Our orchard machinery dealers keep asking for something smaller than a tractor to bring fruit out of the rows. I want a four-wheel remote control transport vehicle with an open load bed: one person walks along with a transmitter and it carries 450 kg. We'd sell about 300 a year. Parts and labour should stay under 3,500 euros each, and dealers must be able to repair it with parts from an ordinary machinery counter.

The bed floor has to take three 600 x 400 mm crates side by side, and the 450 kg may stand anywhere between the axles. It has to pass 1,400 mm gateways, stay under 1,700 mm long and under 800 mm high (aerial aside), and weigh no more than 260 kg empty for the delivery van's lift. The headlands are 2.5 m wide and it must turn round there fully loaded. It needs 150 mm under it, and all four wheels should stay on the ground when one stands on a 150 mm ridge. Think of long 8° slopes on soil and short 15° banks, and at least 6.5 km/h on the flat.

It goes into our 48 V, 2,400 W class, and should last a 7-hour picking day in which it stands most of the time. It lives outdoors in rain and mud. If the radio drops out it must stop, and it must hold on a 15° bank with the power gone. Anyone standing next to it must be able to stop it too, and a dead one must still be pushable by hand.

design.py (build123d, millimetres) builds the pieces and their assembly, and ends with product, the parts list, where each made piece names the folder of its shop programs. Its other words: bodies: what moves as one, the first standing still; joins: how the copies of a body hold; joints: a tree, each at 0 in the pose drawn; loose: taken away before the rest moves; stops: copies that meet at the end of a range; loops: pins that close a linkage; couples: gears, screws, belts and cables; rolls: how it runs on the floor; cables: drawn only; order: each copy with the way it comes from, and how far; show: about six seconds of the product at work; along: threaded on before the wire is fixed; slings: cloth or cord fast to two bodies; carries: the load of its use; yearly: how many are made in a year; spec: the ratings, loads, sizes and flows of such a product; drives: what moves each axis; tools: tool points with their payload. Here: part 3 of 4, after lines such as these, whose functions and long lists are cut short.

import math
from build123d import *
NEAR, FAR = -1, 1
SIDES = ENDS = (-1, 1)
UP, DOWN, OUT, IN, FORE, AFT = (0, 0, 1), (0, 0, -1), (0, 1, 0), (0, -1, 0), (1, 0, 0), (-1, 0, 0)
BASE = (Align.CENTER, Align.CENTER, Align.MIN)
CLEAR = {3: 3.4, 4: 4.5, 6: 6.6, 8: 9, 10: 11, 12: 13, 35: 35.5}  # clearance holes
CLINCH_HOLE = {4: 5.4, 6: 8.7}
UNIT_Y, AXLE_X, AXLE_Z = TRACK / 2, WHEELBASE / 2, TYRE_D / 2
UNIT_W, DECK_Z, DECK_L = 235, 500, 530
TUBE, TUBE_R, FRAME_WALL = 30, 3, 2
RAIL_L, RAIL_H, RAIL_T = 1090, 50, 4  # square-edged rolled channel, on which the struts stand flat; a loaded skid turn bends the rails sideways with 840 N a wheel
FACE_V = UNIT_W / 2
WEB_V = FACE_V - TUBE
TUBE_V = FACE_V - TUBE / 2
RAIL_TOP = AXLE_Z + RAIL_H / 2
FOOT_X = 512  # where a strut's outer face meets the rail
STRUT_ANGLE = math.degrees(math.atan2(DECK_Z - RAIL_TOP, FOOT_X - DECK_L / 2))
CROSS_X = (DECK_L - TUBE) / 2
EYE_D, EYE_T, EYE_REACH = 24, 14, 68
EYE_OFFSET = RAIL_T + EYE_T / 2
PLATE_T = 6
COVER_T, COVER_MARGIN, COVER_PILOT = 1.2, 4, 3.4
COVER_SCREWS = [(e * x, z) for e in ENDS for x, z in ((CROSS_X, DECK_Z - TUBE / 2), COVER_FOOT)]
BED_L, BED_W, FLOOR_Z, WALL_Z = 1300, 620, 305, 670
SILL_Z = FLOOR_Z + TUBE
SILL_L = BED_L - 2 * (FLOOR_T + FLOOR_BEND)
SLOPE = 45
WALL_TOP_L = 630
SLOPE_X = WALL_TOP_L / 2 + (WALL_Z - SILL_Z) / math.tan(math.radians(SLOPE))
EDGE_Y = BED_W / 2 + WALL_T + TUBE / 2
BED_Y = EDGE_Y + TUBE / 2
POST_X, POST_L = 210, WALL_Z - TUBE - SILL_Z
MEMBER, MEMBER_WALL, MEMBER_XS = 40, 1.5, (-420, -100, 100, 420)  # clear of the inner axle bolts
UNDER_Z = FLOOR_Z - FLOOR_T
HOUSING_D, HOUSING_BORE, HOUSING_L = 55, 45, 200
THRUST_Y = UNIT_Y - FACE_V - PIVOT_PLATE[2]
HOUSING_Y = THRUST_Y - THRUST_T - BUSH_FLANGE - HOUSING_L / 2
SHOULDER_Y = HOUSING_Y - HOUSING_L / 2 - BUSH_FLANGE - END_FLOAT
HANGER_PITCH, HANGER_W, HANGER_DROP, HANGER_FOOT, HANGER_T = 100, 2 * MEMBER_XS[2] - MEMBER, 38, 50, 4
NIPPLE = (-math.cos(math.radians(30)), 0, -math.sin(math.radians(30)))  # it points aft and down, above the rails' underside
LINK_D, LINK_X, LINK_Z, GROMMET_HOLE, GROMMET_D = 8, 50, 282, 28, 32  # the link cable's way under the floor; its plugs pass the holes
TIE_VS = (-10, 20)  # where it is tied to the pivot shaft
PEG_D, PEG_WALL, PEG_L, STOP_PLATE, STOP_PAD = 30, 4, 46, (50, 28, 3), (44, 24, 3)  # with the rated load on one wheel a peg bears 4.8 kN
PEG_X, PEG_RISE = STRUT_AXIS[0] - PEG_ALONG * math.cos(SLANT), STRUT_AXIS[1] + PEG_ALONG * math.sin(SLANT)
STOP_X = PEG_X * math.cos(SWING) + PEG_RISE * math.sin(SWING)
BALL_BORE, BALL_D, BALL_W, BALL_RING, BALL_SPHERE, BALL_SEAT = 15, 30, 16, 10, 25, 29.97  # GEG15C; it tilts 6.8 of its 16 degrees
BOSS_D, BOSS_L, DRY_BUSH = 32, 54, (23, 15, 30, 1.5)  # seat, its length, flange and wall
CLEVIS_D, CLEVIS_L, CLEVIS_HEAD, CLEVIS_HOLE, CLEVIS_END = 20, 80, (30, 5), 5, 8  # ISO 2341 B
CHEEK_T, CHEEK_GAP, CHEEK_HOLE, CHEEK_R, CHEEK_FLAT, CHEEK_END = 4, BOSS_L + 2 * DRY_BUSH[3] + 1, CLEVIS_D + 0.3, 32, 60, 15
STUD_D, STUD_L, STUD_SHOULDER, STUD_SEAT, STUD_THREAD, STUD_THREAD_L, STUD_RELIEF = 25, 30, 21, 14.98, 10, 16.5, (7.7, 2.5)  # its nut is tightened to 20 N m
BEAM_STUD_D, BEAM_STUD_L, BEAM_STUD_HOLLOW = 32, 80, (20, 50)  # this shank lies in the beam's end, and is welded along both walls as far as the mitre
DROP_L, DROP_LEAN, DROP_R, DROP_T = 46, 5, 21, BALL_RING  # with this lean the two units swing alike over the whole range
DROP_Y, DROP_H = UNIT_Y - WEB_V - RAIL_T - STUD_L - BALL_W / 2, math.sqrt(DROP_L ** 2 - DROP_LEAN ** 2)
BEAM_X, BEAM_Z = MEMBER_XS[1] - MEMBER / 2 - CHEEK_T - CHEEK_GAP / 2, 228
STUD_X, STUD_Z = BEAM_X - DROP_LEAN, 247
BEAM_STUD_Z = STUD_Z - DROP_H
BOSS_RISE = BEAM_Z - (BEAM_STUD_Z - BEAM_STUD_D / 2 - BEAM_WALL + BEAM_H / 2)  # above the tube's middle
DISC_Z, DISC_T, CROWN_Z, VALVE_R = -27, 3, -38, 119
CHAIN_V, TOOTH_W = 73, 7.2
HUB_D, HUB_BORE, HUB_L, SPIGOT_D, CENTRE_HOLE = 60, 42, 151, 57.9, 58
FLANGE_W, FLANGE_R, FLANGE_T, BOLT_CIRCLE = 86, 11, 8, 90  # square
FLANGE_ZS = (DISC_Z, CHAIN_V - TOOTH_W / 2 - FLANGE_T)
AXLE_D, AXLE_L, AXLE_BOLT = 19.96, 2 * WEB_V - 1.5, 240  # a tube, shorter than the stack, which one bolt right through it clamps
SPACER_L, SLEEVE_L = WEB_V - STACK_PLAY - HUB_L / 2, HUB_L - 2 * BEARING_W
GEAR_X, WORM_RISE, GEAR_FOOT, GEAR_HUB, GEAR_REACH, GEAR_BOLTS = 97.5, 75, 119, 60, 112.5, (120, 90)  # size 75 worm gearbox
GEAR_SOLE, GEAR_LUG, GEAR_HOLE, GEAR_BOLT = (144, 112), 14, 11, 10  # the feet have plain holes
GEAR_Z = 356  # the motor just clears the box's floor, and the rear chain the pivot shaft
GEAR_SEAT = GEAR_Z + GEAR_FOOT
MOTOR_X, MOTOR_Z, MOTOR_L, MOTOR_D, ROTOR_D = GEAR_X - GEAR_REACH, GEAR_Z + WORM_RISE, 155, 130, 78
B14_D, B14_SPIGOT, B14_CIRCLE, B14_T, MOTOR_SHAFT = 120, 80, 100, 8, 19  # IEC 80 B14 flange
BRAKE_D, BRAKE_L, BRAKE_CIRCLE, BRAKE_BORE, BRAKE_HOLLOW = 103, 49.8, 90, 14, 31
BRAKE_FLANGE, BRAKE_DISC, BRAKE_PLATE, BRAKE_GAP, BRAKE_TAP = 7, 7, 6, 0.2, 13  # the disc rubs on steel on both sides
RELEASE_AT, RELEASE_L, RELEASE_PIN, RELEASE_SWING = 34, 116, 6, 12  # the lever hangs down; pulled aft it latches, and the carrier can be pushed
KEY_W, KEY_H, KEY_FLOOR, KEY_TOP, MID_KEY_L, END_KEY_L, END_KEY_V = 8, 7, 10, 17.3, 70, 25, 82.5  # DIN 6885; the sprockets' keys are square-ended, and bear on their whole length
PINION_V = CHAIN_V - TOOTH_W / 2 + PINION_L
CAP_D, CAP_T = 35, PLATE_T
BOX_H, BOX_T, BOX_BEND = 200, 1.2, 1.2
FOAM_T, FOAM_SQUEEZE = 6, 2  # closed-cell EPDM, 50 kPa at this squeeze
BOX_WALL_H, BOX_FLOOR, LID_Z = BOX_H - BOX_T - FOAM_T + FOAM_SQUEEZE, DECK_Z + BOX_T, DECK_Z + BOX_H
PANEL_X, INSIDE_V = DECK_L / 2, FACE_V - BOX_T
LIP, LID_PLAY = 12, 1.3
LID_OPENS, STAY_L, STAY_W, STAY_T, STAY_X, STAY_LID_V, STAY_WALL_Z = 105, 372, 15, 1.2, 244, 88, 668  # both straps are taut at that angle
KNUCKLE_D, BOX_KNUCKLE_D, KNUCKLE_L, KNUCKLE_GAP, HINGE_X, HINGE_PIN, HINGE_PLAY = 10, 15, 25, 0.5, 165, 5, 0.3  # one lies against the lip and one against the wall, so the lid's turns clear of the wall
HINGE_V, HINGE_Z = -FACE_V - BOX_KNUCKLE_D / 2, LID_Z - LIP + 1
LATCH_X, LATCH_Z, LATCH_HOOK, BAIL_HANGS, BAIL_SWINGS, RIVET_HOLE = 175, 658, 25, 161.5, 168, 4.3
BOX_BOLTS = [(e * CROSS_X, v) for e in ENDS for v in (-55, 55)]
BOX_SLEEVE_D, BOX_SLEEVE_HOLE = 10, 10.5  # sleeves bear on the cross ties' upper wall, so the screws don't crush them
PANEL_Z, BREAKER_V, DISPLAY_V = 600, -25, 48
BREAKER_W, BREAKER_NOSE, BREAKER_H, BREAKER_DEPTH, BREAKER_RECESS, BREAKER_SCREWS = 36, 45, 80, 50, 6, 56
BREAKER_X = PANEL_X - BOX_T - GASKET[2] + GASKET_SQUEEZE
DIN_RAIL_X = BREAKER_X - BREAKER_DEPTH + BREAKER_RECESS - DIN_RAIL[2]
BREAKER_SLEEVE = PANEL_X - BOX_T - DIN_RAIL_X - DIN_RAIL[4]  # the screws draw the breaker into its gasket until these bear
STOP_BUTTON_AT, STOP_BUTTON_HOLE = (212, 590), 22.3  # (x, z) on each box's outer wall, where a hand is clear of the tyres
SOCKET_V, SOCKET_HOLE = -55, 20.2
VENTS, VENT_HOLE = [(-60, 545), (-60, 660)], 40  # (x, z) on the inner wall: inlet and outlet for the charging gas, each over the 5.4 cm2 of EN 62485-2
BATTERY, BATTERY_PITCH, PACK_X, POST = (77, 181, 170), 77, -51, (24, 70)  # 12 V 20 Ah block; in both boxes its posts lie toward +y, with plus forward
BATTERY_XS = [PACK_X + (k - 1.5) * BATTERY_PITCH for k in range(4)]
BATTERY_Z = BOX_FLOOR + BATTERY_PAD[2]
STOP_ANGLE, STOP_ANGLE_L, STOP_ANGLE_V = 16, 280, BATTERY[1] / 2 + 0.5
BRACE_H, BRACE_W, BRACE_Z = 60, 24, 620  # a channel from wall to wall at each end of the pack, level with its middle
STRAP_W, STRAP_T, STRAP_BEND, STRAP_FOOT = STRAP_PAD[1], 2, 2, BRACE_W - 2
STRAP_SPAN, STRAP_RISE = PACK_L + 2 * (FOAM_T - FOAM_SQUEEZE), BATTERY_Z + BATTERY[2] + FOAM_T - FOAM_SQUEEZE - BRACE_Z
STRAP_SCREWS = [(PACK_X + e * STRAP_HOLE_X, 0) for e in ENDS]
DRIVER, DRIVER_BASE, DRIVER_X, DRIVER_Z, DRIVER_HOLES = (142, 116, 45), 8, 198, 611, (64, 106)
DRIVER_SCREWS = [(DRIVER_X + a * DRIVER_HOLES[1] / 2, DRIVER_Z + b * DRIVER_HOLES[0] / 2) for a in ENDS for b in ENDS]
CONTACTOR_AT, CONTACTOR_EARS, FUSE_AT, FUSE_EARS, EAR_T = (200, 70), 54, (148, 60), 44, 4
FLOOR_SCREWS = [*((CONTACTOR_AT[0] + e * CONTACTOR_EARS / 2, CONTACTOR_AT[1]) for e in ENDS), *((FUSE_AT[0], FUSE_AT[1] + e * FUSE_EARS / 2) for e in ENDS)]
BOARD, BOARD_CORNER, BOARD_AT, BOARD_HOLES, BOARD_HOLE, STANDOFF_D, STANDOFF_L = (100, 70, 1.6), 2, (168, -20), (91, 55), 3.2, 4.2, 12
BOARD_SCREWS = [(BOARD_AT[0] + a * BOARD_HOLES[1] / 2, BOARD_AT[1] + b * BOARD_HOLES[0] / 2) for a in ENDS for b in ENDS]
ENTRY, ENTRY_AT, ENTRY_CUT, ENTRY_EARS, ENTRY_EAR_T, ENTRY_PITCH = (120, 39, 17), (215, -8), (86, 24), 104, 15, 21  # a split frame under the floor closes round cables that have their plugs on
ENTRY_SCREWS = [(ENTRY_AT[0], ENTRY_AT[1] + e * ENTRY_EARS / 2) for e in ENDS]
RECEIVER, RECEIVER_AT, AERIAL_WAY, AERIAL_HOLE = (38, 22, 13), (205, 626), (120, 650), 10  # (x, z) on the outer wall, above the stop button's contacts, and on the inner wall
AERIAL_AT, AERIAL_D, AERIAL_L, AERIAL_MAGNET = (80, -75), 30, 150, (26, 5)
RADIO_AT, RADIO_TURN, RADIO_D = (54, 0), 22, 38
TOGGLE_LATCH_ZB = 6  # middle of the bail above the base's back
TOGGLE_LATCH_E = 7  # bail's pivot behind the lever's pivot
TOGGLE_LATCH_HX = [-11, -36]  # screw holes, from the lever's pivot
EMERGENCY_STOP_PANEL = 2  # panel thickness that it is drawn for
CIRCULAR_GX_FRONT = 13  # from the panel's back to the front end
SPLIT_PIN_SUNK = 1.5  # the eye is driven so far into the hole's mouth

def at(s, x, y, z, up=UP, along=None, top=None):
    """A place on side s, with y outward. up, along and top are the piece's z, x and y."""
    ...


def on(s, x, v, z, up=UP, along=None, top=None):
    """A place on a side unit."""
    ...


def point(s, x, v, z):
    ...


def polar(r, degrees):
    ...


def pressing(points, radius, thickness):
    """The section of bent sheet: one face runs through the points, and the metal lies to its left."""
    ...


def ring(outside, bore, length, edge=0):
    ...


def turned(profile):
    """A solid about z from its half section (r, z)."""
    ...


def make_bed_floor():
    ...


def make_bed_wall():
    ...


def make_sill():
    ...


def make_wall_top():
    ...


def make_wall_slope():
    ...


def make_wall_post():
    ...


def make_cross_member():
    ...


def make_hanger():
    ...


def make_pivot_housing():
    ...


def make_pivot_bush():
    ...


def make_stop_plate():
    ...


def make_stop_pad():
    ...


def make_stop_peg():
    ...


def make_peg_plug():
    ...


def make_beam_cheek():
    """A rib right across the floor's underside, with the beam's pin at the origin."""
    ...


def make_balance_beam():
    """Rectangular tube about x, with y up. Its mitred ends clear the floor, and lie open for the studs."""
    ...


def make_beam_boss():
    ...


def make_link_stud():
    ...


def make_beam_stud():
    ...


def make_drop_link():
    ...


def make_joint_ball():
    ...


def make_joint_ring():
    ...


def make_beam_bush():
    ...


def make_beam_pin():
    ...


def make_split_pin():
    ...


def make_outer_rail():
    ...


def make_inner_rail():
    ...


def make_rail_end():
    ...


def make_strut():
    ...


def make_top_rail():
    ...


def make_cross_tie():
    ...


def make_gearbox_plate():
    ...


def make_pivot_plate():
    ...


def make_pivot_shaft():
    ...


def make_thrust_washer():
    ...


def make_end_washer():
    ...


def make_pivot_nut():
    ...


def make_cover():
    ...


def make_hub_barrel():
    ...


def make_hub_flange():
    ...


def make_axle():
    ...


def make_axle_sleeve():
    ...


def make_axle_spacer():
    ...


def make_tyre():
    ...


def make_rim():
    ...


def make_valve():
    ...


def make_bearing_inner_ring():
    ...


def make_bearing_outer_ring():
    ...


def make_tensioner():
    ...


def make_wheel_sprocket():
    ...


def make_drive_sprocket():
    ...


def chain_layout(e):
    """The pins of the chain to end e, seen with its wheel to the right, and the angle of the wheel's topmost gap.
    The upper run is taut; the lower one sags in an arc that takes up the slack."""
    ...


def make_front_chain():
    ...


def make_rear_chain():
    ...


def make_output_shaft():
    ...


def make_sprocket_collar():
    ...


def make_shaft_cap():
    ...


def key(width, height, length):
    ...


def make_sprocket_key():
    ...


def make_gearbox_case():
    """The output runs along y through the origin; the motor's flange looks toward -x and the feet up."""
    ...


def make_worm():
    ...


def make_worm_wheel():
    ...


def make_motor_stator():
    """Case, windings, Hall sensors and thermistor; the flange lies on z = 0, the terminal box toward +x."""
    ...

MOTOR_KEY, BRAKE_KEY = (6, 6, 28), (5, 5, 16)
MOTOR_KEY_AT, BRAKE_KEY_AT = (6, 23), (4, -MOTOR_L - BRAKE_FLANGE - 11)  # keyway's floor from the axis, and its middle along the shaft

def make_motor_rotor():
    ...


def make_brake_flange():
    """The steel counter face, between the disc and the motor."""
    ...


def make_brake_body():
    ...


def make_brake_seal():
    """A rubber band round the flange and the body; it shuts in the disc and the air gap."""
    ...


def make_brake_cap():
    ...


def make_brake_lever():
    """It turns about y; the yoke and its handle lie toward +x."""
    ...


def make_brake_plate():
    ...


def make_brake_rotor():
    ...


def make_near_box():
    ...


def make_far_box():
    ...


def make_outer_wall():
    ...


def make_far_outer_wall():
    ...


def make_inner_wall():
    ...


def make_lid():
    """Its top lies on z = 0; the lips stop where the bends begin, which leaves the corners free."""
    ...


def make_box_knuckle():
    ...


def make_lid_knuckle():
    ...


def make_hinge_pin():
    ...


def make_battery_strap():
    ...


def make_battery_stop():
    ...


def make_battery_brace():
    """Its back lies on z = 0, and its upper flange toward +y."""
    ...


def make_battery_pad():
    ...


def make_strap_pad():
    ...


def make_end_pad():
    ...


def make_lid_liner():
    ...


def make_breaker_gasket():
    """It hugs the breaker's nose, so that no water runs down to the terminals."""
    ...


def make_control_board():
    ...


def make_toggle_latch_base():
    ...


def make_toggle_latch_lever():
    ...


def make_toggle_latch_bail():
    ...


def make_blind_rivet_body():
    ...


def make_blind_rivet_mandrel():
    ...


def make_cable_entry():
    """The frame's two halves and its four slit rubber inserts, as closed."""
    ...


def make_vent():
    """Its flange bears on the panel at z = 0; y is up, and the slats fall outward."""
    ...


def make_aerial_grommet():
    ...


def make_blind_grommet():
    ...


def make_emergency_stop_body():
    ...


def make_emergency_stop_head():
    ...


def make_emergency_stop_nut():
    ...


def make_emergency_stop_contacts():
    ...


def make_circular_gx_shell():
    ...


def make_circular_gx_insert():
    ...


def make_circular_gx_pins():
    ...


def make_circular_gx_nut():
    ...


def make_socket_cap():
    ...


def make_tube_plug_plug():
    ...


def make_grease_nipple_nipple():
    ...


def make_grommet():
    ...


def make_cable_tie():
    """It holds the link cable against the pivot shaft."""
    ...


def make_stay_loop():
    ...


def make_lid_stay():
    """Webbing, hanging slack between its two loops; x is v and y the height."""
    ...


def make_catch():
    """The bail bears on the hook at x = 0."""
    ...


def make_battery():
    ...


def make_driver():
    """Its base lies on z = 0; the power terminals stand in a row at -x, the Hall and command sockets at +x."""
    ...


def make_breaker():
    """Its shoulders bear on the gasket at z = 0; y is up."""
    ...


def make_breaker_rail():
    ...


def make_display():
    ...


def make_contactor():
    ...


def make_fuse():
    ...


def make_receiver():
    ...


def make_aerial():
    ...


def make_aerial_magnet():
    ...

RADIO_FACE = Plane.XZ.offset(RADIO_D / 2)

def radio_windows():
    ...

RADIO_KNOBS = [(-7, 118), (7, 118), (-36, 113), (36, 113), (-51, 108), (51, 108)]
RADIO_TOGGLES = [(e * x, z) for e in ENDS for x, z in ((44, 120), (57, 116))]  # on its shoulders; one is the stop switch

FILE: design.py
def make_transmitter_case():
    with BuildPart() as case:
        with BuildSketch(Plane.XZ) as outline:
            Polygon((-63, 0), (63, 0), (68, 60), (67, 113), (30, 125), (20, 130), (-20, 130), (-30, 125), (-67, 113), (-68, 60), align=None)
            fillet(outline.vertices(), 9)
        extrude(amount=RADIO_D / 2, both=True)
        fillet(case.edges().group_by(Axis.Y)[0] + case.edges().group_by(Axis.Y)[-1], 3.5)
        with BuildSketch(Plane.XZ):  # handle
            add(pressing([(-27, 120), (-17, 138), (17, 138), (27, 120)], 6, 5))
        extrude(amount=8, both=True)
        with BuildSketch(RADIO_FACE):
            add(radio_windows())
        extrude(amount=-4, mode=Mode.SUBTRACT)
        with BuildSketch(RADIO_FACE):  # the step between the sticks' panel and the screen's
            with Locations((0, 46)):
                SlotOverall(112, 2)
        extrude(amount=-1, mode=Mode.SUBTRACT)
        with Locations(RADIO_FACE):
            with Locations((0, 69)):  # eye for the neck strap
                Box(4, 9, 5, align=BASE)
            with Locations((0, 56)):  # power switch
                Box(9, 10, 2, align=BASE)
            with Locations((-14, 70), (14, 70)):  # trims
                Box(4, 12, 2, align=BASE)
        with Locations(*[Location((x, 0, z - 2), (0, math.copysign(18, x), 0)) for x, z in RADIO_TOGGLES]):
            Cylinder(3.5, 4, align=BASE)
            Cone(1.2, 2, 16, align=BASE)
    return case.part


def make_transmitter_controls():
    with BuildPart() as controls:
        with BuildSketch(RADIO_FACE.offset(-4)):
            add(radio_windows())
        extrude(amount=3)
        with Locations(RADIO_FACE.offset(-1)):
            with Locations((-41, 78), (41, 78)):  # sticks
                Cylinder(2, 22, align=BASE)
                Cone(11, 4, 5, align=BASE)
            with Locations((0, 24)):
                with GridLocations(66, 9, 2, 3):
                    Cylinder(3, 2, align=BASE)
        with Locations(RADIO_FACE):
            with Locations(*RADIO_KNOBS):
                Cylinder(4.5, 6, align=BASE)
    return controls.part


# ---------------------------------------------------------------- standard fasteners

HEXAGON = {6: (10, 4), 8: (13, 5.3, 6.8, 9.2), 10: (16, 6.4, 8.4, 11.4), 12: (18, 7.5, 10.8, 14.4)}  # across flats, head, nut, lock nut
WASHER = {4: (12, 4.3, 1), 10: (20, 10.5, 2), 12: (24, 13, 2.5), 20: (37, 21, 3)}


def plain_nut(flats, bore, height):
    corner, edge = flats / math.sqrt(3), min(0.06 * flats, height / 4)
    with BuildPart() as nut:
        add(turned([(bore / 2, 0), (flats / 2, 0), (corner + 0.01, edge), (corner + 0.01, height - edge), (flats / 2, height), (bore / 2, height)]))
        with BuildSketch():
            RegularPolygon(flats / 2, 6, major_radius=False)
        extrude(amount=height, mode=Mode.INTERSECT)
    return nut.part


def shank(d, length):
    return turned([(0, -length), (d / 2 - 0.5, -length), (d / 2, 0.5 - length), (d / 2, 0), (0, 0)])


def hex_bolt(d, length):
    with BuildPart() as bolt:
        add(plain_nut(HEXAGON[d][0], 0, HEXAGON[d][1]))
        add(shank(d, length))
    return bolt.part


def cap_screw(d, length):
    with BuildPart() as screw:
        head = {4: 7, 5: 8.5, 6: 10}[d] / 2
        add(turned([(0, 0), (head, 0), (head, 0.9 * d), (head - 0.5, d), (0, d)]))
        add(shank(d, length))
        with BuildSketch(Plane.XY.offset(d)):
            RegularPolygon((d - 1) / 2, 6, major_radius=False)
        extrude(amount=-0.55 * d, mode=Mode.SUBTRACT)
    return screw.part


def pan_screw(d, length):
    head, high = {3: (5.6, 2.4), 4: (8, 3.1), 4.2: (8, 3.4)}[d]
    with BuildPart() as screw:
        Cylinder(head / 2, high, align=BASE)
        fillet(screw.edges().group_by(Axis.Z)[-1], 0.55 * high)
        add(shank(d, length))
        with BuildSketch(Plane.XY.offset(high)):
            Rectangle(0.55 * head, 0.12 * head)
            Rectangle(0.12 * head, 0.55 * head)
        extrude(amount=-0.6 * high, mode=Mode.SUBTRACT)
    return screw.part

def lock_nut(d):
    flats, _, nut, high = HEXAGON[d]
    with BuildPart() as part:
        add(plain_nut(flats, d, nut))
        add(turned([(d / 2, nut), (0.47 * flats, nut), (0.4 * flats, high), (d / 2, high)]))
    return part.part


def make_flange_nut():
    with BuildPart() as nut:
        add(plain_nut(15, GEAR_BOLT, 10))
        add(turned([(GEAR_BOLT / 2, 0), (10.9, 0), (10.9, 1.5), (7.5, 2.9), (GEAR_BOLT / 2, 2.9)]))
    return nut.part


def clinch_nut(d):
    body, high = {4: (7.9, 2), 6: (11, 4)}[d]
    return turned([(d / 2, -0.9), (CLINCH_HOLE[d] / 2, -0.9), (CLINCH_HOLE[d] / 2, 0), (body / 2, 0), (body / 2, high), (d / 2, high)])


def wheel_place(s, e):
    """The hub at end e: its sprocket is outboard at the rear and inboard at the front, with a gap where the chain needs it."""
    x, z = polar(1, chain_layout(e)[1])
    return on(s, e * AXLE_X, 0, AXLE_Z, (0, -e, 0), (e * x, 0, z))


def leaning(e, degrees):
    """Directions up and along of a tube that rises inward from end e."""
    x, z = polar(1, degrees)
    return (e * z, 0, x), (-e * x, 0, z)


def wall_place(s):
    """A box's inner wall, with its x forward."""
    return Location(Plane(Vector(*point(s, 0, BOX_T / 2 - FACE_V, DECK_Z)) + (0, BOX_T / 2, 0), x_dir=FORE, z_dir=IN))


def link_eyes(s):
    """The middles of a drop link's lower and upper ball."""
    return [[BEAM_X, s * DROP_Y, BEAM_STUD_Z], [STUD_X, s * DROP_Y, STUD_Z]]


if __name__ == "__main__":
    FLIP = Rot(180, 0, 0)
    WHEELS = [wheel_place(s, e) for s in SIDES for e in ENDS]
    HANGERS = [at(NEAR, 0, -s * (HOUSING_Y + w * HANGER_PITCH / 2) - HANGER_T / 2, AXLE_Z, OUT, top=UP) for s in SIDES for w in ENDS]
    RAIL_ENDS = [(s, e, w) for s in SIDES for e in ENDS for w in ENDS]  # w: the inner and the outer rail
    MOTORS = [on(s, MOTOR_X, 0, MOTOR_Z, FORE, IN) for s in SIDES]
    BRAKES = [on(s, MOTOR_X - MOTOR_L, 0, MOTOR_Z, AFT, IN) for s in SIDES]
    OUTPUTS = [on(s, GEAR_X, 0, GEAR_Z, OUT, UP) for s in SIDES]
    OUTPUT_ENDS = [on(s, GEAR_X, 0, GEAR_Z, (0, w, 0), UP) for s in SIDES for w in ENDS]
    LATCHES = [on(s, e * LATCH_X, FACE_V, LATCH_Z, OUT, UP) for s in SIDES for e in ENDS]
    BAIL = Pos(-TOGGLE_LATCH_E, 0, TOGGLE_LATCH_ZB)
    RIVETS = [p * Pos(h, 0, -BOX_T) * FLIP for p in LATCHES for h in TOGGLE_LATCH_HX]
    BEAM = Location(Plane((BEAM_X, 0, BEAM_Z), x_dir=OUT, z_dir=FORE))
    BEAM_PIN = BEAM * FLIP * Pos(0, 0, CHEEK_GAP / 2 + CHEEK_T)
    BALLS = [at(s, x, abs(y), z, way) for s in SIDES for (x, y, z), way in zip(link_eyes(s), (OUT, IN))]
    DROPS = [at(s, (BEAM_X + STUD_X) / 2, DROP_Y - DROP_T / 2, STUD_Z - DROP_H / 2, OUT, (-DROP_LEAN, 0, DROP_H)) for s in SIDES]
    AXLE_ENDS = {w: [on(s, e * AXLE_X, w * (WEB_V + RAIL_T + EYE_T + WASHER[12][2]), AXLE_Z, (0, w, 0)) for s in SIDES for e in ENDS] for w in ENDS}
    GEAR_FEET = [(s, GEAR_X + p.position.X, p.position.Y) for s in SIDES for p in GridLocations(*GEAR_BOLTS, 2, 2)]
    BREAKER_BOLTS = [(s, BREAKER_V + w * BREAKER_SCREWS / 2) for s in SIDES for w in ENDS]
    PACK_ENDS = [(s, e, PACK_X + e * STRAP_SPAN / 2) for s in SIDES for e in ENDS]
    STOP_BUTTONS = [on(s, STOP_BUTTON_AT[0], FACE_V, STOP_BUTTON_AT[1], OUT) for s in SIDES]
    SOCKET = on(FAR, BOX_T - PANEL_X, SOCKET_V, PANEL_Z, AFT)
    RADIO = Pos(point(NEAR, *RADIO_AT, LID_Z)) * Rot(0, 0, RADIO_TURN)
    keyway = lambda floor, z: Location(Plane((floor, 0, z), x_dir=UP, z_dir=FORE))
    many = lambda piece, places: [place * piece for place in places]
    bolt_circle = [Pos(polar(BOLT_CIRCLE / 2, a)) for a in range(0, 360, 90)]

    assembly = Compound(children=[
        Pos(0, 0, UNDER_Z) * make_bed_floor(),  # Bed floor-1
        *many(make_bed_wall(), [at(s, 0, BED_W / 2, FLOOR_Z, OUT, top=UP) for s in SIDES]),  # Bed wall
        *many(make_sill(), [at(s, -SILL_L / 2, EDGE_Y, SILL_Z) for s in SIDES]),  # Sill
        *many(make_wall_top(), [at(s, -WALL_TOP_L / 2, EDGE_Y, WALL_Z) for s in SIDES]),  # Wall top
        *many(make_wall_slope(), [at(s, e * SLOPE_X, EDGE_Y, SILL_Z, *leaning(e, SLOPE)) for s in SIDES for e in ENDS]),  # Wall slope
        *many(make_wall_post(), [at(s, e * POST_X, BED_Y, SILL_Z, OUT, UP) for s in SIDES for e in ENDS]),  # Wall post
        *many(make_cross_member(), [at(FAR, x, -BED_Y, UNDER_Z, UP, OUT) for x in MEMBER_XS]),  # Cross member
        *many(make_tube_plug_plug(), [at(s, x, BED_Y, UNDER_Z - MEMBER / 2, OUT) for s in SIDES for x in MEMBER_XS]),  # Tube plug
        *many(make_hanger(), HANGERS),  # Hanger
        *many(make_grommet(), [h * Pos(LINK_X, LINK_Z - AXLE_Z) for h in HANGERS]),  # Grommet
        *many(make_pivot_housing(), [at(s, 0, HOUSING_Y, AXLE_Z, OUT, NIPPLE) for s in SIDES]),  # Pivot housing
        *many(make_pivot_bush(), [at(s, 0, HOUSING_Y + w * HOUSING_L / 2, AXLE_Z, (0, -w, 0)) for s in SIDES for w in ENDS]),  # Pivot bush
        *many(make_grease_nipple_nipple(), [at(s, NIPPLE[0] * HOUSING_D / 2, HOUSING_Y, AXLE_Z + NIPPLE[2] * HOUSING_D / 2, NIPPLE, OUT) for s in SIDES]),  # Grease nipple
        *many(make_stop_plate(), [at(s, e * STOP_X, EDGE_Y, SILL_Z) for s in SIDES for e in ENDS]),  # Stop plate
        *many(make_stop_pad(), [at(s, e * STOP_X, EDGE_Y, SILL_Z + STOP_PLATE[2]) for s in SIDES for e in ENDS]),  # Stop pad
        *many(make_stop_peg(), [on(s, e * PEG_X, -FACE_V, AXLE_Z + PEG_RISE, IN) for s in SIDES for e in ENDS]),  # Stop peg
        *many(make_peg_plug(), [on(s, e * PEG_X, -FACE_V - PEG_L, AXLE_Z + PEG_RISE, IN) for s in SIDES for e in ENDS]),  # Peg plug

        *many(make_beam_cheek(), [BEAM * Pos(0, 0, e * (CHEEK_GAP + CHEEK_T) / 2 - CHEEK_T / 2) for e in ENDS]),  # Beam cheek
        BEAM * Pos(0, -BOSS_RISE) * make_balance_beam(),  # Balance beam-1
        BEAM * make_beam_boss(),  # Beam boss-1
        *many(make_beam_bush(), [BEAM * f * Pos(0, 0, BOSS_L / 2) for f in (FLIP, Pos())]),  # Beam bush
        BEAM_PIN * make_beam_pin(),  # Beam pin-1
        BEAM * Pos(0, 0, CHEEK_GAP / 2 + CHEEK_T) * ring(*WASHER[20]),  # Beam washer-1
        BEAM_PIN * Location(Plane((CLEVIS_D / 2 - SPLIT_PIN_SUNK, 0, CLEVIS_END - CLEVIS_L), x_dir=OUT, z_dir=FORE)) * make_split_pin(),  # Split pin-1
        *many(make_beam_stud(), [b * Pos(0, 0, -BEAM_STUD_L - BALL_W / 2) for b in BALLS[::2]]),  # Beam stud
        *many(make_link_stud(), [b * Pos(0, 0, -STUD_L - BALL_W / 2) for b in BALLS[1::2]]),  # Link stud
        *many(make_drop_link(), DROPS),  # Drop link
        *many(make_joint_ring(), BALLS),  # Joint ring
        *many(make_joint_ball(), BALLS),  # Joint ball
        *many(ring(*WASHER[10]), [b * Pos(0, 0, BALL_W / 2) for b in BALLS]),  # Link washer
        *many(lock_nut(STUD_THREAD), [b * Pos(0, 0, BALL_W / 2 + WASHER[10][2]) for b in BALLS]),  # Link nut

        *many(make_inner_rail(), [on(s, 0, -WEB_V, AXLE_Z, IN) for s in SIDES]),  # Inner rail
        *many(make_outer_rail(), [on(s, 0, WEB_V, AXLE_Z, OUT) for s in SIDES]),  # Outer rail
        *many(make_rail_end(), [on(s, e * RAIL_L / 2, w * WEB_V, AXLE_Z, (e, 0, 0), (0, w, 0)) for s, e, w in RAIL_ENDS]),  # Rail end
        *many(make_strut(), [on(s, e * FOOT_X, w * TUBE_V, RAIL_TOP, *leaning(e, STRUT_ANGLE)) for s, e, w in RAIL_ENDS]),  # Strut
        *many(make_top_rail(), [on(s, s * DECK_L / 2, w * TUBE_V, DECK_Z, UP, (-s, 0, 0)) for s in SIDES for w in ENDS]),  # Top rail
        *many(make_cross_tie(), [on(s, e * CROSS_X, -WEB_V, DECK_Z, UP, OUT) for s in SIDES for e in ENDS]),  # Cross tie
        *many(make_gearbox_plate(), [on(s, GEAR_X, 0, GEAR_SEAT) for s in SIDES]),  # Gearbox plate
        *many(make_pivot_shaft(), [on(s, 0, WEB_V, AXLE_Z, IN) for s in SIDES]),  # Pivot shaft
        *many(make_pivot_plate(), [on(s, 0, -FACE_V, AXLE_Z, IN, top=UP) for s in SIDES]),  # Pivot plate
        *many(make_cable_tie(), [Location(Plane(point(s, 0, v, AXLE_Z), x_dir=FORE, z_dir=IN)) for s in SIDES for v in TIE_VS]),  # Cable tie
        *many(make_thrust_washer(), [at(s, 0, THRUST_Y, AXLE_Z, IN) for s in SIDES]),  # Thrust washer
        *many(make_end_washer(), [at(s, 0, SHOULDER_Y, AXLE_Z, IN) for s in SIDES]),  # End washer
        *many(make_pivot_nut(), [at(s, 0, SHOULDER_Y - PLATE_T, AXLE_Z, IN) for s in SIDES]),  # Pivot nut
        *many(make_cover(), [on(s, 0, FACE_V, RAIL_TOP, OUT, top=UP) for s in SIDES]),  # Cover
        *many(pan_screw(4.2, 13), [on(s, x, FACE_V + COVER_T, z, OUT) for s in SIDES for x, z in COVER_SCREWS]),  # Cover screw

        *many(make_tyre(), [Location(Plane(point(s, e * AXLE_X, 0, AXLE_Z), x_dir=UP, z_dir=OUT)) for s in SIDES for e in ENDS]),  # Tyre
        *many(make_rim(), WHEELS),  # Rim
        *many(make_valve(), [w * Pos(0, VALVE_R) for w in WHEELS]),  # Valve
        *many(make_hub_barrel(), WHEELS),  # Hub barrel
        *many(make_hub_flange(), [w * Pos(0, 0, z) for w in WHEELS for z in FLANGE_ZS]),  # Hub flange
        *many(make_wheel_sprocket(), [w * Pos(0, 0, CHAIN_V) for w in WHEELS]),  # Wheel sprocket
        *many(hex_bolt(8, 12), [w * p * Pos(0, 0, DISC_Z - DISC_T) * FLIP for w in WHEELS for p in bolt_circle]),  # Rim bolt
        *many(hex_bolt(8, 16), [w * p * Pos(0, 0, CHAIN_V + TOOTH_W / 2) for w in WHEELS for p in bolt_circle]),  # Sprocket bolt
        *many(make_bearing_outer_ring(), [w * f * Pos(0, 0, SLEEVE_L / 2) for w in WHEELS for f in (FLIP, Pos())]),  # Bearing outer ring
        *many(make_bearing_inner_ring(), [w * f * Pos(0, 0, SLEEVE_L / 2) for w in WHEELS for f in (FLIP, Pos())]),  # Bearing inner ring
        *many(make_axle_sleeve(), [w * Pos(0, 0, -SLEEVE_L / 2) for w in WHEELS]),  # Axle sleeve
        *many(make_axle(), [w * Pos(0, 0, -AXLE_L / 2) for w in WHEELS]),  # Axle
        *many(make_axle_spacer(), [w * f * Pos(0, 0, HUB_L / 2) for w in WHEELS for f in (FLIP, Pos())]),  # Axle spacer
        *many(make_tensioner(), [on(s, e * AXLE_X, w * (WEB_V + RAIL_T), AXLE_Z, (0, w, 0), (e, 0, 0)) for s, e, w in RAIL_ENDS]),  # Tensioner
        *many(lock_nut(8), [on(s, e * (RAIL_L / 2 + RAIL_T), w * (WEB_V + EYE_OFFSET), AXLE_Z, (e, 0, 0)) for s, e, w in RAIL_ENDS]),  # Tensioner nut
        *many(ring(*WASHER[12]), [on(s, e * AXLE_X, w * (WEB_V + RAIL_T + EYE_T), AXLE_Z, (0, w, 0)) for s, e, w in RAIL_ENDS]),  # Axle washer
        *many(hex_bolt(12, AXLE_BOLT), AXLE_ENDS[1]),  # Axle bolt
        *many(lock_nut(12), AXLE_ENDS[-1]),  # Axle nut

        *many(make_gearbox_case(), [on(s, GEAR_X, 0, GEAR_Z) for s in SIDES]),  # Gearbox case
        *many(make_worm(), [m * Pos(0, 0, GEAR_REACH) for m in MOTORS]),  # Worm
        *many(make_worm_wheel(), OUTPUTS),  # Worm wheel
        *many(ring(*WASHER[GEAR_BOLT]), [on(*foot, GEAR_SEAT + PLATE_T) for foot in GEAR_FEET]),  # Gearbox washer
        *many(hex_bolt(GEAR_BOLT, 35), [on(*foot, GEAR_SEAT + PLATE_T + WASHER[GEAR_BOLT][2]) for foot in GEAR_FEET]),  # Gearbox bolt
        *many(make_flange_nut(), [on(*foot, GEAR_SEAT - GEAR_LUG, DOWN) for foot in GEAR_FEET]),  # Gearbox nut
        *many(make_motor_stator(), MOTORS),  # Motor stator
        *many(make_motor_rotor(), MOTORS),  # Motor rotor
        *many(key(*MOTOR_KEY), [m * keyway(*MOTOR_KEY_AT) for m in MOTORS]),  # Motor key
        *many(hex_bolt(6, 16), [m * Pos(*polar(B14_CIRCLE / 2, a), B14_T) for m in MOTORS for a in range(45, 360, 90)]),  # Motor bolt
        *many(key(*BRAKE_KEY), [m * keyway(*BRAKE_KEY_AT) for m in MOTORS]),  # Brake key
        *many(make_brake_flange(), BRAKES),  # Brake flange
        *many(make_brake_rotor(), [b * Pos(0, 0, BRAKE_FLANGE) for b in BRAKES]),  # Brake rotor
        *many(make_brake_plate(), [b * Pos(0, 0, BRAKE_FLANGE + BRAKE_DISC) for b in BRAKES]),  # Brake plate
        *many(make_brake_body(), BRAKES),  # Brake body
        *many(make_brake_seal(), BRAKES),  # Brake seal
        *many(make_brake_cap(), [b * Pos(0, 0, BRAKE_L) for b in BRAKES]),  # Brake cap
        *many(make_brake_lever(), [on(s, MOTOR_X - MOTOR_L - RELEASE_AT, 0, MOTOR_Z, AFT, DOWN) for s in SIDES]),  # Brake lever
        *many(cap_screw(5, 60), [b * Pos(*polar(BRAKE_CIRCLE / 2, a), BRAKE_L) for b in BRAKES for a in range(0, 360, 120)]),  # Brake screw
        *many(make_output_shaft(), OUTPUTS),  # Output shaft
        *many(key(KEY_W, KEY_H, MID_KEY_L), [o * keyway(KEY_FLOOR, 0) for o in OUTPUTS]),  # Wheel key
        *many(make_sprocket_key(), [o * keyway(KEY_FLOOR, END_KEY_V) for o in OUTPUT_ENDS]),  # Sprocket key
        *many(make_sprocket_collar(), [o * Pos(0, 0, GEAR_HUB) for o in OUTPUT_ENDS]),  # Sprocket collar
        *many(make_drive_sprocket(), [o * Pos(0, 0, CHAIN_V) for o in OUTPUT_ENDS]),  # Drive sprocket
        *many(make_shaft_cap(), [o * Pos(0, 0, PINION_V) for o in OUTPUT_ENDS]),  # Shaft cap
        *many(hex_bolt(8, 20), [o * Pos(0, 0, PINION_V + CAP_T) for o in OUTPUT_ENDS]),  # Cap bolt
        *many(make_front_chain(), [Location(Plane(point(s, GEAR_X, -CHAIN_V, GEAR_Z), x_dir=FORE, z_dir=IN)) for s in SIDES]),  # Front chain
        *many(make_rear_chain(), [Location(Plane(point(s, GEAR_X, CHAIN_V, GEAR_Z), x_dir=AFT, z_dir=OUT)) for s in SIDES]),  # Rear chain

        Pos(point(NEAR, 0, 0, DECK_Z)) * make_near_box(),  # Near box-1
        Pos(point(FAR, 0, 0, DECK_Z)) * make_far_box(),  # Far box-1
        on(NEAR, 0, FACE_V, DECK_Z, IN, top=UP) * make_outer_wall(),  # Outer wall-1
        on(FAR, 0, FACE_V, DECK_Z, IN, top=UP) * make_far_outer_wall(),  # Far outer wall-1
        *many(make_inner_wall(), [wall_place(s) for s in SIDES]),  # Inner wall
        *many(make_vent(), [on(s, x, -FACE_V, z, IN, top=UP) for s in SIDES for x, z in VENTS]),  # Vent
        *many(ring(BOX_SLEEVE_D, CLEAR[6], TUBE), [on(s, x, v, DECK_Z - FRAME_WALL, DOWN) for s in SIDES for x, v in BOX_BOLTS]),  # Box sleeve
        *many(cap_screw(6, 40), [on(s, x, v, DECK_Z - FRAME_WALL - TUBE, DOWN) for s in SIDES for x, v in BOX_BOLTS]),  # Box screw
        *many(clinch_nut(6), [on(s, x, v, BOX_FLOOR) for s in SIDES for x, v in BOX_BOLTS]),  # Box nut
        *many(make_lid(), [on(s, 0, 0, LID_Z, top=OUT) for s in SIDES]),  # Lid
        *many(make_lid_liner(), [on(NEAR, 0, 0, LID_Z - BOX_T, DOWN), on(FAR, 0, 0, LID_Z - BOX_T - FOAM_T)]),  # Lid liner
        *many(make_lid_stay(), [Location(Plane(point(s, e * STAY_X, 0, 0), x_dir=(0, s, 0), z_dir=(s, 0, 0))) for s in SIDES for e in ENDS]),  # Lid stay
        *many(make_stay_loop(), [on(s, e * STAY_X, *seat) for s in SIDES for seat in ((INSIDE_V, STAY_WALL_Z, IN), (STAY_LID_V, LID_Z - BOX_T, DOWN)) for e in ENDS]),  # Stay loop
        *many(make_box_knuckle(), [on(s, e * (HINGE_X + KNUCKLE_GAP / 2), HINGE_V, HINGE_Z, (e, 0, 0)) for s in SIDES for e in ENDS]),  # Box knuckle
        *many(make_lid_knuckle(), [on(s, e * (HINGE_X - KNUCKLE_GAP / 2), HINGE_V, HINGE_Z, (-e, 0, 0)) for s in SIDES for e in ENDS]),  # Lid knuckle
        *many(make_hinge_pin(), [on(s, e * (HINGE_X - KNUCKLE_L), HINGE_V, HINGE_Z, (e, 0, 0)) for s in SIDES for e in ENDS]),  # Hinge pin
        *many(make_toggle_latch_base(), LATCHES),  # Latch base
        *many(make_toggle_latch_lever(), LATCHES),  # Latch lever
        *many(make_toggle_latch_bail(), [p * BAIL * Rot(0, -BAIL_HANGS, 0) * BAIL.inverse() for p in LATCHES]),  # Latch bail
        *many(make_blind_rivet_body(), RIVETS),  # Latch rivet
        *many(make_blind_rivet_mandrel(), RIVETS),  # Rivet mandrel
        *many(make_catch(), [p * Pos(LATCH_HOOK, 0, LID_PLAY + BOX_T) for p in LATCHES]),  # Catch

        *many(make_battery_pad(), [on(s, PACK_X, 0, BOX_FLOOR) for s in SIDES]),  # Battery pad
        *many(make_battery_stop(), [on(s, PACK_X, w * STOP_ANGLE_V, BOX_FLOOR, UP, (0, w, 0)) for s in SIDES for w in ENDS]),  # Battery stop
        *many(make_battery(), [on(s, x, 0, BATTERY_Z) for s in SIDES for x in BATTERY_XS]),  # Battery
        *many(make_battery_brace(), [on(s, x, 0, BRACE_Z - BRACE_H / 2, (e, 0, 0), top=UP) for s, e, x in PACK_ENDS]),  # Battery brace
        *many(make_battery_strap(), [on(s, PACK_X, 0, BRACE_Z) for s in SIDES]),  # Battery strap
        *many(make_strap_pad(), [on(s, PACK_X, 0, BRACE_Z + STRAP_RISE, DOWN) for s in SIDES]),  # Strap pad
        *many(make_end_pad(), [on(s, x, 0, BRACE_Z - BRACE_H / 2, (-e, 0, 0), top=UP) for s, e, x in PACK_ENDS]),  # End pad
        *many(clinch_nut(6), [on(s, x, v, BRACE_Z - BOX_T, DOWN) for s in SIDES for x, v in STRAP_SCREWS]),  # Strap nut
        *many(cap_screw(6, 10), [on(s, x, v, BRACE_Z + STRAP_T) for s in SIDES for x, v in STRAP_SCREWS]),  # Strap screw
        *many(make_driver(), [on(s, DRIVER_X, BOX_T - FACE_V, DRIVER_Z, OUT, UP) for s in SIDES]),  # Motor driver
        *many(clinch_nut(4), [on(s, x, -FACE_V, z, IN) for s in SIDES for x, z in DRIVER_SCREWS]),  # Driver nut
        *many(cap_screw(4, 12), [on(s, x, DRIVER_BASE - INSIDE_V, z, OUT) for s in SIDES for x, z in DRIVER_SCREWS]),  # Driver screw
        *many(make_breaker_gasket(), [on(s, PANEL_X - BOX_T, BREAKER_V, PANEL_Z, AFT, top=UP) for s in SIDES]),  # Breaker gasket
        *many(make_breaker(), [on(s, BREAKER_X, BREAKER_V, PANEL_Z, FORE, top=UP) for s in SIDES]),  # Breaker
        *many(make_breaker_rail(), [on(s, DIN_RAIL_X, BREAKER_V, PANEL_Z, FORE, top=UP) for s in SIDES]),  # Breaker rail
        *many(ring(8, CLEAR[4], BREAKER_SLEEVE), [on(s, PANEL_X - BOX_T, v, PANEL_Z, AFT) for s, v in BREAKER_BOLTS]),  # Breaker sleeve
        *many(ring(*WASHER[4]), [on(s, PANEL_X, v, PANEL_Z, FORE) for s, v in BREAKER_BOLTS]),  # Breaker washer
        *many(pan_screw(4, 60), [on(s, PANEL_X + WASHER[4][2], v, PANEL_Z, FORE) for s, v in BREAKER_BOLTS]),  # Breaker screw
        *many(plain_nut(7, 4, 3.2), [on(s, DIN_RAIL_X, v, PANEL_Z, AFT) for s, v in BREAKER_BOLTS]),  # Breaker nut
        *many(make_display(), [on(s, PANEL_X, DISPLAY_V, PANEL_Z, FORE, top=UP) for s in SIDES]),  # Display
        *many(make_contactor(), [on(s, *CONTACTOR_AT, BOX_FLOOR) for s in SIDES]),  # Contactor
        *many(make_fuse(), [on(s, *FUSE_AT, BOX_FLOOR, UP, OUT) for s in SIDES]),  # Fuse
        *many(clinch_nut(4), [on(s, x, v, DECK_Z, DOWN) for s in SIDES for x, v in FLOOR_SCREWS]),  # Floor nut
        *many(pan_screw(4, 8), [on(s, x, v, BOX_FLOOR + EAR_T) for s in SIDES for x, v in FLOOR_SCREWS]),  # Floor screw
        *many(ring(STANDOFF_D, 3, STANDOFF_L), [on(s, x, v, DECK_Z) for s in SIDES for x, v in BOARD_SCREWS]),  # Standoff
        *many(make_control_board(), [Pos(point(s, *BOARD_AT, DECK_Z + STANDOFF_L)) * Rot(0, 0, -90) for s in SIDES]),  # Control board
        *many(pan_screw(3, 6), [on(s, x, v, DECK_Z + STANDOFF_L + BOARD[2]) for s in SIDES for x, v in BOARD_SCREWS]),  # Board screw
        *many(make_cable_entry(), [on(s, *ENTRY_AT, DECK_Z, DOWN, OUT) for s in SIDES]),  # Cable entry
        *many(clinch_nut(4), [on(s, x, v, BOX_FLOOR) for s in SIDES for x, v in ENTRY_SCREWS]),  # Entry nut
        *many(cap_screw(4, 20), [on(s, x, v, DECK_Z - ENTRY_EAR_T, DOWN) for s in SIDES for x, v in ENTRY_SCREWS]),  # Entry screw

        on(NEAR, RECEIVER_AT[0], INSIDE_V, RECEIVER_AT[1], IN) * make_receiver(),  # Receiver-1
        on(NEAR, *AERIAL_AT, LID_Z) * make_aerial(),  # Aerial-1
        on(NEAR, *AERIAL_AT, LID_Z) * make_aerial_magnet(),  # Aerial magnet-1
        on(NEAR, AERIAL_WAY[0], -FACE_V, AERIAL_WAY[1], IN) * make_aerial_grommet(),  # Aerial grommet-1
        on(FAR, AERIAL_WAY[0], -FACE_V, AERIAL_WAY[1], IN) * make_blind_grommet(),  # Blind grommet-1
        *many(make_emergency_stop_body(), STOP_BUTTONS),  # Stop button
        *many(make_emergency_stop_head(), STOP_BUTTONS),  # Stop head
        *many(make_emergency_stop_nut(), [b * Pos(0, 0, EMERGENCY_STOP_PANEL - BOX_T) for b in STOP_BUTTONS]),  # Stop nut
        *many(make_emergency_stop_contacts(), STOP_BUTTONS),  # Stop contacts
        SOCKET * make_circular_gx_shell(),  # Charge socket-1
        SOCKET * make_circular_gx_insert(),  # Socket insert-1
        SOCKET * make_circular_gx_pins(),  # Socket pins-1
        SOCKET * Pos(0, 0, BOX_T - 2) * make_circular_gx_nut(),  # Socket nut-1
        SOCKET * Pos(0, 0, CIRCULAR_GX_FRONT) * make_socket_cap(),  # Socket cap-1
        RADIO * make_transmitter_case(),  # Transmitter case-1
        RADIO * make_transmitter_controls(),  # Transmitter controls-1
    ])


# ---------------------------------------------------------------- product

NAME = {NEAR: "near", FAR: "far"}
END = {-1: "rear", 1: "front"}
MEMBERS = [f"Cross member-{k + 1}" for k in range(len(MEMBER_XS))]
BOX = {NEAR: "Near box-1", FAR: "Far box-1"}
OUTER_WALL = {NEAR: "Outer wall-1", FAR: "Far outer wall-1"}
FRAME = {NEAR: "near frame", FAR: "far frame"}
ROCKER = {NEAR: "rocker", FAR: "far rocker"}
CHEEKS, BEAM_BUSHES = ["Beam cheek-1", "Beam cheek-2"], ["Beam bush-1", "Beam bush-2"]
ON_STUD = "Joint ball, Link washer, Link nut"  # of each, a side's first is on the beam and its second on the rail
PER_SIDE = {
    2: "Wall slope, Wall post, Hanger, Pivot bush, Top rail, Cross tie, Tyre, Rim, Valve, Hub barrel, Wheel sprocket, Axle sleeve, Axle, Axle bolt, Axle nut, Sprocket key, Sprocket collar, Drive sprocket, "
       "Shaft cap, Cap bolt, Box knuckle, Lid knuckle, Hinge pin, Latch base, Latch lever, Latch bail, Catch, Strap nut, Strap screw, Breaker sleeve, Breaker washer, Breaker screw, Breaker nut, "
       f"Battery stop, Battery brace, Stop plate, Stop pad, Stop peg, Peg plug, Grommet, Cable tie, Lid stay, End pad, Vent, Entry nut, Entry screw, Joint ring, {ON_STUD}",
    3: "Brake screw",
    4: "Stay loop, Tube plug, Rail end, Strut, Cover screw, Hub flange, Bearing outer ring, Bearing inner ring, Axle spacer, Tensioner, Tensioner nut, Axle washer, Gearbox washer, Gearbox bolt, Gearbox nut, "
       "Motor bolt, Box sleeve, Box screw, Box nut, Latch rivet, Rivet mandrel, Battery, Driver nut, Driver screw, Floor nut, Floor screw, Standoff, Board screw",
    8: "Rim bolt, Sprocket bolt"}
COUNT = {name: n for n, names in PER_SIDE.items() for name in names.split(", ")}


def of(s, names, e=None):
    """The copies of these pieces on side s; with e, the half of them at that end."""
    copies = []
    for name in names.split(", "):
        n = COUNT.get(name, 1)
        side = [f"{name}-{k + 1 + n * (s == FAR)}" for k in range(n)]
        copies += side if e is None else side[n // 2:] if e > 0 else side[:n // 2]
    return copies


def one(s, name, e=None):
    return of(s, name, e)[0]


def way(s, d):
    return [d[0], s * d[1], d[2]]


def put(copies, direction=None, travel=0, **more):
    return {"put": [copies] if isinstance(copies, str) else copies, **({"from": list(direction), "travel": travel} if direction else {}), **more}


def group(name, steps):
    return {"group": name, "steps": steps}


def joined(firsts, seconds, how="weld"):
    return [[a, b, how] for a in firsts for b in seconds]


def paired(firsts, seconds, how="weld"):
    return [[a, b, how] for a, b in zip(firsts, seconds)]


def side_joins(s):
    """Welds are MIG fillets: all round on tubes, shafts and hubs, unbroken on the box's seams to keep rain out, stitched on the bed's sheets."""
    # Battery stops and catches are spot-welded, and clinch nuts and standoffs flow the sheet into their undercuts
    # The valve is vulcanised to an inner tube that isn't drawn; the ribs of the tube and peg plugs are drawn as fitted, and the hinge pins without the grooves that grip in the box's knuckles
    # A rivet's mandrel breaks off and stays in its body, and the stay's ends are sewn round their loops
    # Every bolt that goes into a tapped hole, a clinch nut or a plain nut has medium threadlocker, which no join names
    box, walls, rails = [BOX[s]], [OUTER_WALL[s], one(s, "Inner wall")], of(s, "Inner rail, Outer rail")
    joins = joined(["Bed floor-1"], of(s, "Sill, Bed wall, Hanger")) + joined(of(s, "Sill, Wall top"), of(s, "Wall slope, Wall post")) + joined(of(s, "Bed wall"), of(s, "Sill, Wall top, Wall slope, Wall post"))
    joins += joined(of(s, "Hanger"), [one(s, "Pivot housing"), "Cross member-2", "Cross member-3"]) + joined(of(s, "Pivot bush"), of(s, "Pivot housing"), "press")
    joins += joined(of(s, "Pivot shaft"), rails) + joined(of(s, "Top rail"), of(s, "Cross tie, Gearbox plate"))
    joins += joined(of(s, "Pivot plate"), of(s, "Inner rail, Pivot shaft"))  # the seam round the shaft lies in a chamfer, and is dressed flush for the thrust washer
    joins += joined(of(s, "Link stud"), of(s, "Inner rail, Pivot plate")) + joined(of(s, "Beam stud"), ["Balance beam-1"]) + joined(of(s, "Joint ring"), of(s, "Drop link"), "press")
    joins += joined(of(s, "Sill"), of(s, "Stop plate")) + paired(of(s, "Stop pad"), of(s, "Stop plate"), "glue") + paired(of(s, "Stop peg"), of(s, "Strut")[::2])
    joins += paired(of(s, "Peg plug"), of(s, "Stop peg"), "press")
    joins += joined(box, walls + of(s, "Battery stop")) + joined(walls, of(s, "Battery brace")) + joined(of(s, "Inner wall"), of(s, "Box knuckle")) + joined(of(s, "Lid"), of(s, "Lid knuckle, Catch"))
    joins += paired(of(s, "Strap nut"), of(s, "Battery brace"), "press") + joined(of(s, "Inner wall"), of(s, "Driver nut"), "press") + joined(of(s, "Vent"), of(s, "Inner wall"), "snap")
    joins += paired(of(s, "Breaker gasket"), box, "glue") + paired(of(s, "Breaker rail"), of(s, "Breaker"), "snap")
    joins += joined(box, of(s, "Box nut, Entry nut, Floor nut, Standoff"), "press") + paired(of(s, "Hinge pin"), of(s, "Box knuckle"), "press") + paired(of(s, "Display"), box, "snap")
    joins += paired(of(s, "Battery pad"), box, "glue") + paired(of(s, "Valve"), of(s, "Rim"), "press") + paired(of(s, "Tube plug"), MEMBERS, "press") + paired(of(s, "Rivet mandrel"), of(s, "Latch rivet"), "crimp")
    joins += paired(of(s, "Lid liner"), of(s, "Lid"), "glue") + paired(of(s, "Strap pad, End pad"), of(s, "Battery strap, Battery brace"), "glue")
    joins += joined(of(s, "Stay loop", -1), [OUTER_WALL[s]]) + joined(of(s, "Stay loop", 1), of(s, "Lid"))
    joins += joined(of(s, "Cable tie"), of(s, "Pivot shaft"), "tie") + paired(of(s, "Lid stay"), of(s, "Stay loop", -1), "tie")
    for e in ENDS:
        joins += paired(of(s, "Rail end", e), rails) + paired(of(s, "Strut", e), rails) + paired(of(s, "Strut", e), of(s, "Top rail"))
        joins += joined(of(s, "Hub barrel", e), of(s, "Hub flange", e)) + joined(of(s, "Hub barrel", e), of(s, "Bearing outer ring", e), "press")
    return joins


def bed_steps():
    steps = [put("Bed floor-1"), put(MEMBERS, DOWN, 60), put(CHEEKS[1], DOWN, 60), put(CHEEKS[0], DOWN, 60)]
    for s in SIDES:
        steps += [put(of(s, "Sill"), UP, 60), put(of(s, "Wall post"), UP, 60), put(of(s, "Wall top"), UP, 60), put(of(s, "Wall slope"), way(s, OUT), 60), put(of(s, "Bed wall"), UP, 400),
                  group(f"{NAME[s]} housing", [put(of(s, "Pivot housing")), put(of(s, "Hanger", -1), way(s, IN), 80), put(of(s, "Hanger", 1), way(s, OUT), 80)]), put(f"@{NAME[s]} housing", DOWN, 100),
                  put(of(s, "Stop plate"), way(s, OUT), 60)]
    for s in SIDES:
        steps += [put(of(s, "Pivot bush", -1), way(s, IN), 60), put(of(s, "Pivot bush", 1), way(s, OUT), 60), put(of(s, "Grease nipple"), NIPPLE, 30), put(of(s, "Tube plug"), way(s, OUT), 30),
                  put(of(s, "Grommet"), OUT, 20), put(of(s, "Stop pad"), way(s, OUT), 60)]
    return steps


def beam_steps():
    beam = [put("Balance beam-1"), put("Beam boss-1", FORE, 50), put(of(NEAR, "Beam stud") + of(FAR, "Beam stud"), UP, 90), put(BEAM_BUSHES[0], AFT, 30), put(BEAM_BUSHES[1], FORE, 30)]
    for s in SIDES:
        out, link = way(s, OUT), f"{NAME[s]} link"
        beam += [group(link, [put(of(s, "Drop link")), *(put(of(s, "Joint ring, Joint ball", w), out, 30) for w in ENDS)]), put(f"@{link}", out, 50),
                 put(of(s, "Link washer", -1), out, 30), put(of(s, "Link nut", -1), out, 30)]
    return [group("beam", beam), put("@beam", DOWN, 130), put("Beam pin-1", AFT, 90), put("Beam washer-1", FORE, 20), put("Split pin-1", OUT, 45)]


def wheel_steps(s, e):
    chain_side, dish_side, name = way(s, (0, -e, 0)), way(s, (0, e, 0)), f"{NAME[s]} {END[e]} wheel"
    flanges, outer, inner, spacers = (of(s, piece, e) for piece in ("Hub flange", "Bearing outer ring", "Bearing inner ring", "Axle spacer"))
    return [group(name, [
        put(of(s, "Hub barrel", e)), put(flanges[0], dish_side, 80), put(flanges[1], chain_side, 40),
        put([outer[0], inner[0]], dish_side, 40), put(of(s, "Axle sleeve", e), chain_side, 160), put([outer[1], inner[1]], chain_side, 40),
        put(of(s, "Wheel sprocket", e), chain_side, 40), put(of(s, "Sprocket bolt", e), chain_side, 40), put(of(s, "Rim, Tyre, Valve", e), dish_side, 160), put(of(s, "Rim bolt", e), dish_side, 60),
        put(of(s, "Axle", e), chain_side, 190), put(spacers[0], dish_side, 30), put(spacers[1], chain_side, 30)]), put(f"@{name}", DOWN, 550)]


def unit_steps(s):
    out, inward, name = way(s, OUT), way(s, IN), NAME[s]
    steps = [put(of(s, "Inner rail")), put(of(s, "Pivot shaft"), inward, 220), put(of(s, "Outer rail"), out, 40), put(of(s, "Link stud"), inward, 40), put(of(s, "Pivot plate"), inward, 280),
             put(of(s, "Rail end", -1), AFT, 30), put(of(s, "Rail end", 1), FORE, 30), put(of(s, "Strut"), UP, 60), put(of(s, "Top rail"), UP, 60), put(of(s, "Cross tie"), UP, 60), put(of(s, "Gearbox plate"), DOWN, 60),
             put(of(s, "Stop peg"), inward, 60), put(of(s, "Peg plug"), inward, 20),
             group(f"{name} drive", [
                 put(of(s, "Motor stator, Motor rotor")), put(of(s, "Motor key, Brake key"), inward, 80), put(of(s, "Gearbox case, Worm, Worm wheel"), FORE, 60),
                 *(put(of(s, "Motor bolt")[k], path=[[17, 0, 0], [0, 60 * side[1], 0]]) for k, side in enumerate((inward, out, out, inward))),
                 put(of(s, "Brake flange, Brake body, Brake plate, Brake rotor, Brake seal, Brake cap, Brake lever"), AFT, 50), put(of(s, "Brake screw"), AFT, 60)]),
             put(f"@{name} drive", path=[[0, 0, -30], [800, 0, 0]]), put(of(s, "Gearbox washer"), UP, 40), put(of(s, "Gearbox bolt"), UP, 50),
             *(put(of(s, "Gearbox nut")[k], path=[[0, 0, -14], [0, 30 * side[1], 0]]) for k, side in enumerate((inward, out, inward, out))),
             group(f"{name} shaft", [put(of(s, "Output shaft")), put(of(s, "Wheel key"), UP, 20)]), put(f"@{name} shaft", out, 220)]
    for w, side in zip(ENDS, (inward, out)):
        steps += [put(of(s, piece, w), side, 60) for piece in ("Sprocket collar", "Sprocket key", "Drive sprocket", "Shaft cap", "Cap bolt")]
    for e in ENDS:
        steps += wheel_steps(s, e)
        for k, side in enumerate((inward, out)):
            steps += [put(of(s, "Tensioner", e)[k], path=[[-25 * e, 0, 0], [0, 50 * side[1], 0]]), put(of(s, "Axle washer", e)[k], side, 40)]
        steps += [put(of(s, "Axle bolt", e), out, AXLE_BOLT + 10), put(of(s, "Axle nut", e), inward, 40), put(of(s, "Tensioner nut", e), (e, 0, 0), 30)]
    steps += [put(of(s, "Front chain"), in_place="opened"), put(of(s, "Rear chain"), in_place="opened"), put(of(s, "Cable tie"), in_place="tied"), put(of(s, "Thrust washer"), inward, 280)]
    return [group(f"{name} unit", steps), put(f"@{name} unit", out, 300), put(of(s, "End washer"), inward, 50), put(of(s, "Pivot nut"), inward, 50),
            put(of(s, "Link washer", 1), inward, 22), put(of(s, "Link nut", 1), inward, 20)]


def box_steps(s):
    out, inward, name = way(s, OUT), way(s, IN), NAME[s]
    shell = [put(BOX[s]), put(of(s, "Floor nut, Standoff"), DOWN, 20), put(of(s, "Box nut, Entry nut"), UP, 220), put(of(s, "Battery stop"), UP, 220),
             put(of(s, "Inner wall"), inward, 30), put(of(s, "Driver nut"), inward, 20), put(of(s, "Battery brace"), UP, 150), put(of(s, "Strap nut"), DOWN, 20), put(OUTER_WALL[s], out, 30),
             put(of(s, "Box knuckle"), inward, 30), put(of(s, "Stay loop", -1), inward, 30),
             put(of(s, "Latch base, Latch lever, Latch bail", -1), out, 30), put(of(s, "Latch base, Latch lever, Latch bail", 1), out, 30), put(of(s, "Latch rivet, Rivet mandrel"), inward, 30),
             put(of(s, "Vent"), inward, 20), put("Aerial grommet-1" if s == NEAR else "Blind grommet-1", inward, 20), put(of(s, "Motor driver"), UP, 180), put(of(s, "Driver screw"), out, 50)]
    shell += [put(of(s, "Stop button, Stop head"), out, 70), put(of(s, "Stop nut"), inward, 60)]
    if s == NEAR:
        shell += [put("Receiver-1", inward, 30)]
    else:
        shell += [put(["Charge socket-1", "Socket insert-1", "Socket pins-1"], FORE, 15), put("Socket nut-1", AFT, 30), put("Socket cap-1", AFT, 30)]
    return [group(f"{name} box", shell), put(f"@{name} box", UP, 250), put(of(s, "Box sleeve"), DOWN, 35), put(of(s, "Box screw"), DOWN, 45),
            put(of(s, "Cable entry"), path=[[0, 0, -40], way(s, (0, 200, 0))]), put(of(s, "Entry screw"), DOWN, 30),
            put(of(s, "Control board, Fuse"), UP, 220), put(of(s, "Contactor"), UP, 220), put(of(s, "Floor screw, Board screw"), UP, 220), put(of(s, "Stop contacts"), inward, 40),
            put(of(s, "Display"), FORE, 40), put(of(s, "Breaker gasket"), AFT, 20),
            group(f"{name} breaker", [put(of(s, "Breaker")), put(of(s, "Breaker rail"), AFT, 20)]), put(f"@{name} breaker", path=[[-30, 0, 0], [0, 0, 160]]),  # its leads are tightened before it goes in
            *(put(of(s, "Breaker sleeve", w), path=[way(s, (0, 13 * w, 0)), [0, 0, 130]]) for w in ENDS),
            put(of(s, "Breaker washer"), FORE, 20), put(of(s, "Breaker screw"), FORE, 80), put(of(s, "Breaker nut"), AFT, 20),
            put(of(s, "Battery pad"), UP, 220), put(of(s, "End pad"), UP, 150), *(put(copy, UP, 220) for copy in of(s, "Battery")),
            group(f"{name} strap", [put(of(s, "Battery strap")), put(of(s, "Strap pad"), DOWN, 80)]), put(f"@{name} strap", UP, 100), put(of(s, "Strap screw"), UP, 100),
            group(f"{name} lid", [put(of(s, "Lid")), put(of(s, "Lid knuckle"), DOWN, 30), put(of(s, "Catch"), out, 30), put(of(s, "Stay loop", 1), DOWN, 30), put(of(s, "Lid liner"), DOWN, 30)]), put(f"@{name} lid", UP, 40),
            put(of(s, "Hinge pin", -1), AFT, 60), put(of(s, "Hinge pin", 1), FORE, 60), put(of(s, "Lid stay"), in_place="tied"), put(of(s, "Cover"), out, 30), put(of(s, "Cover screw"), out, 30)]
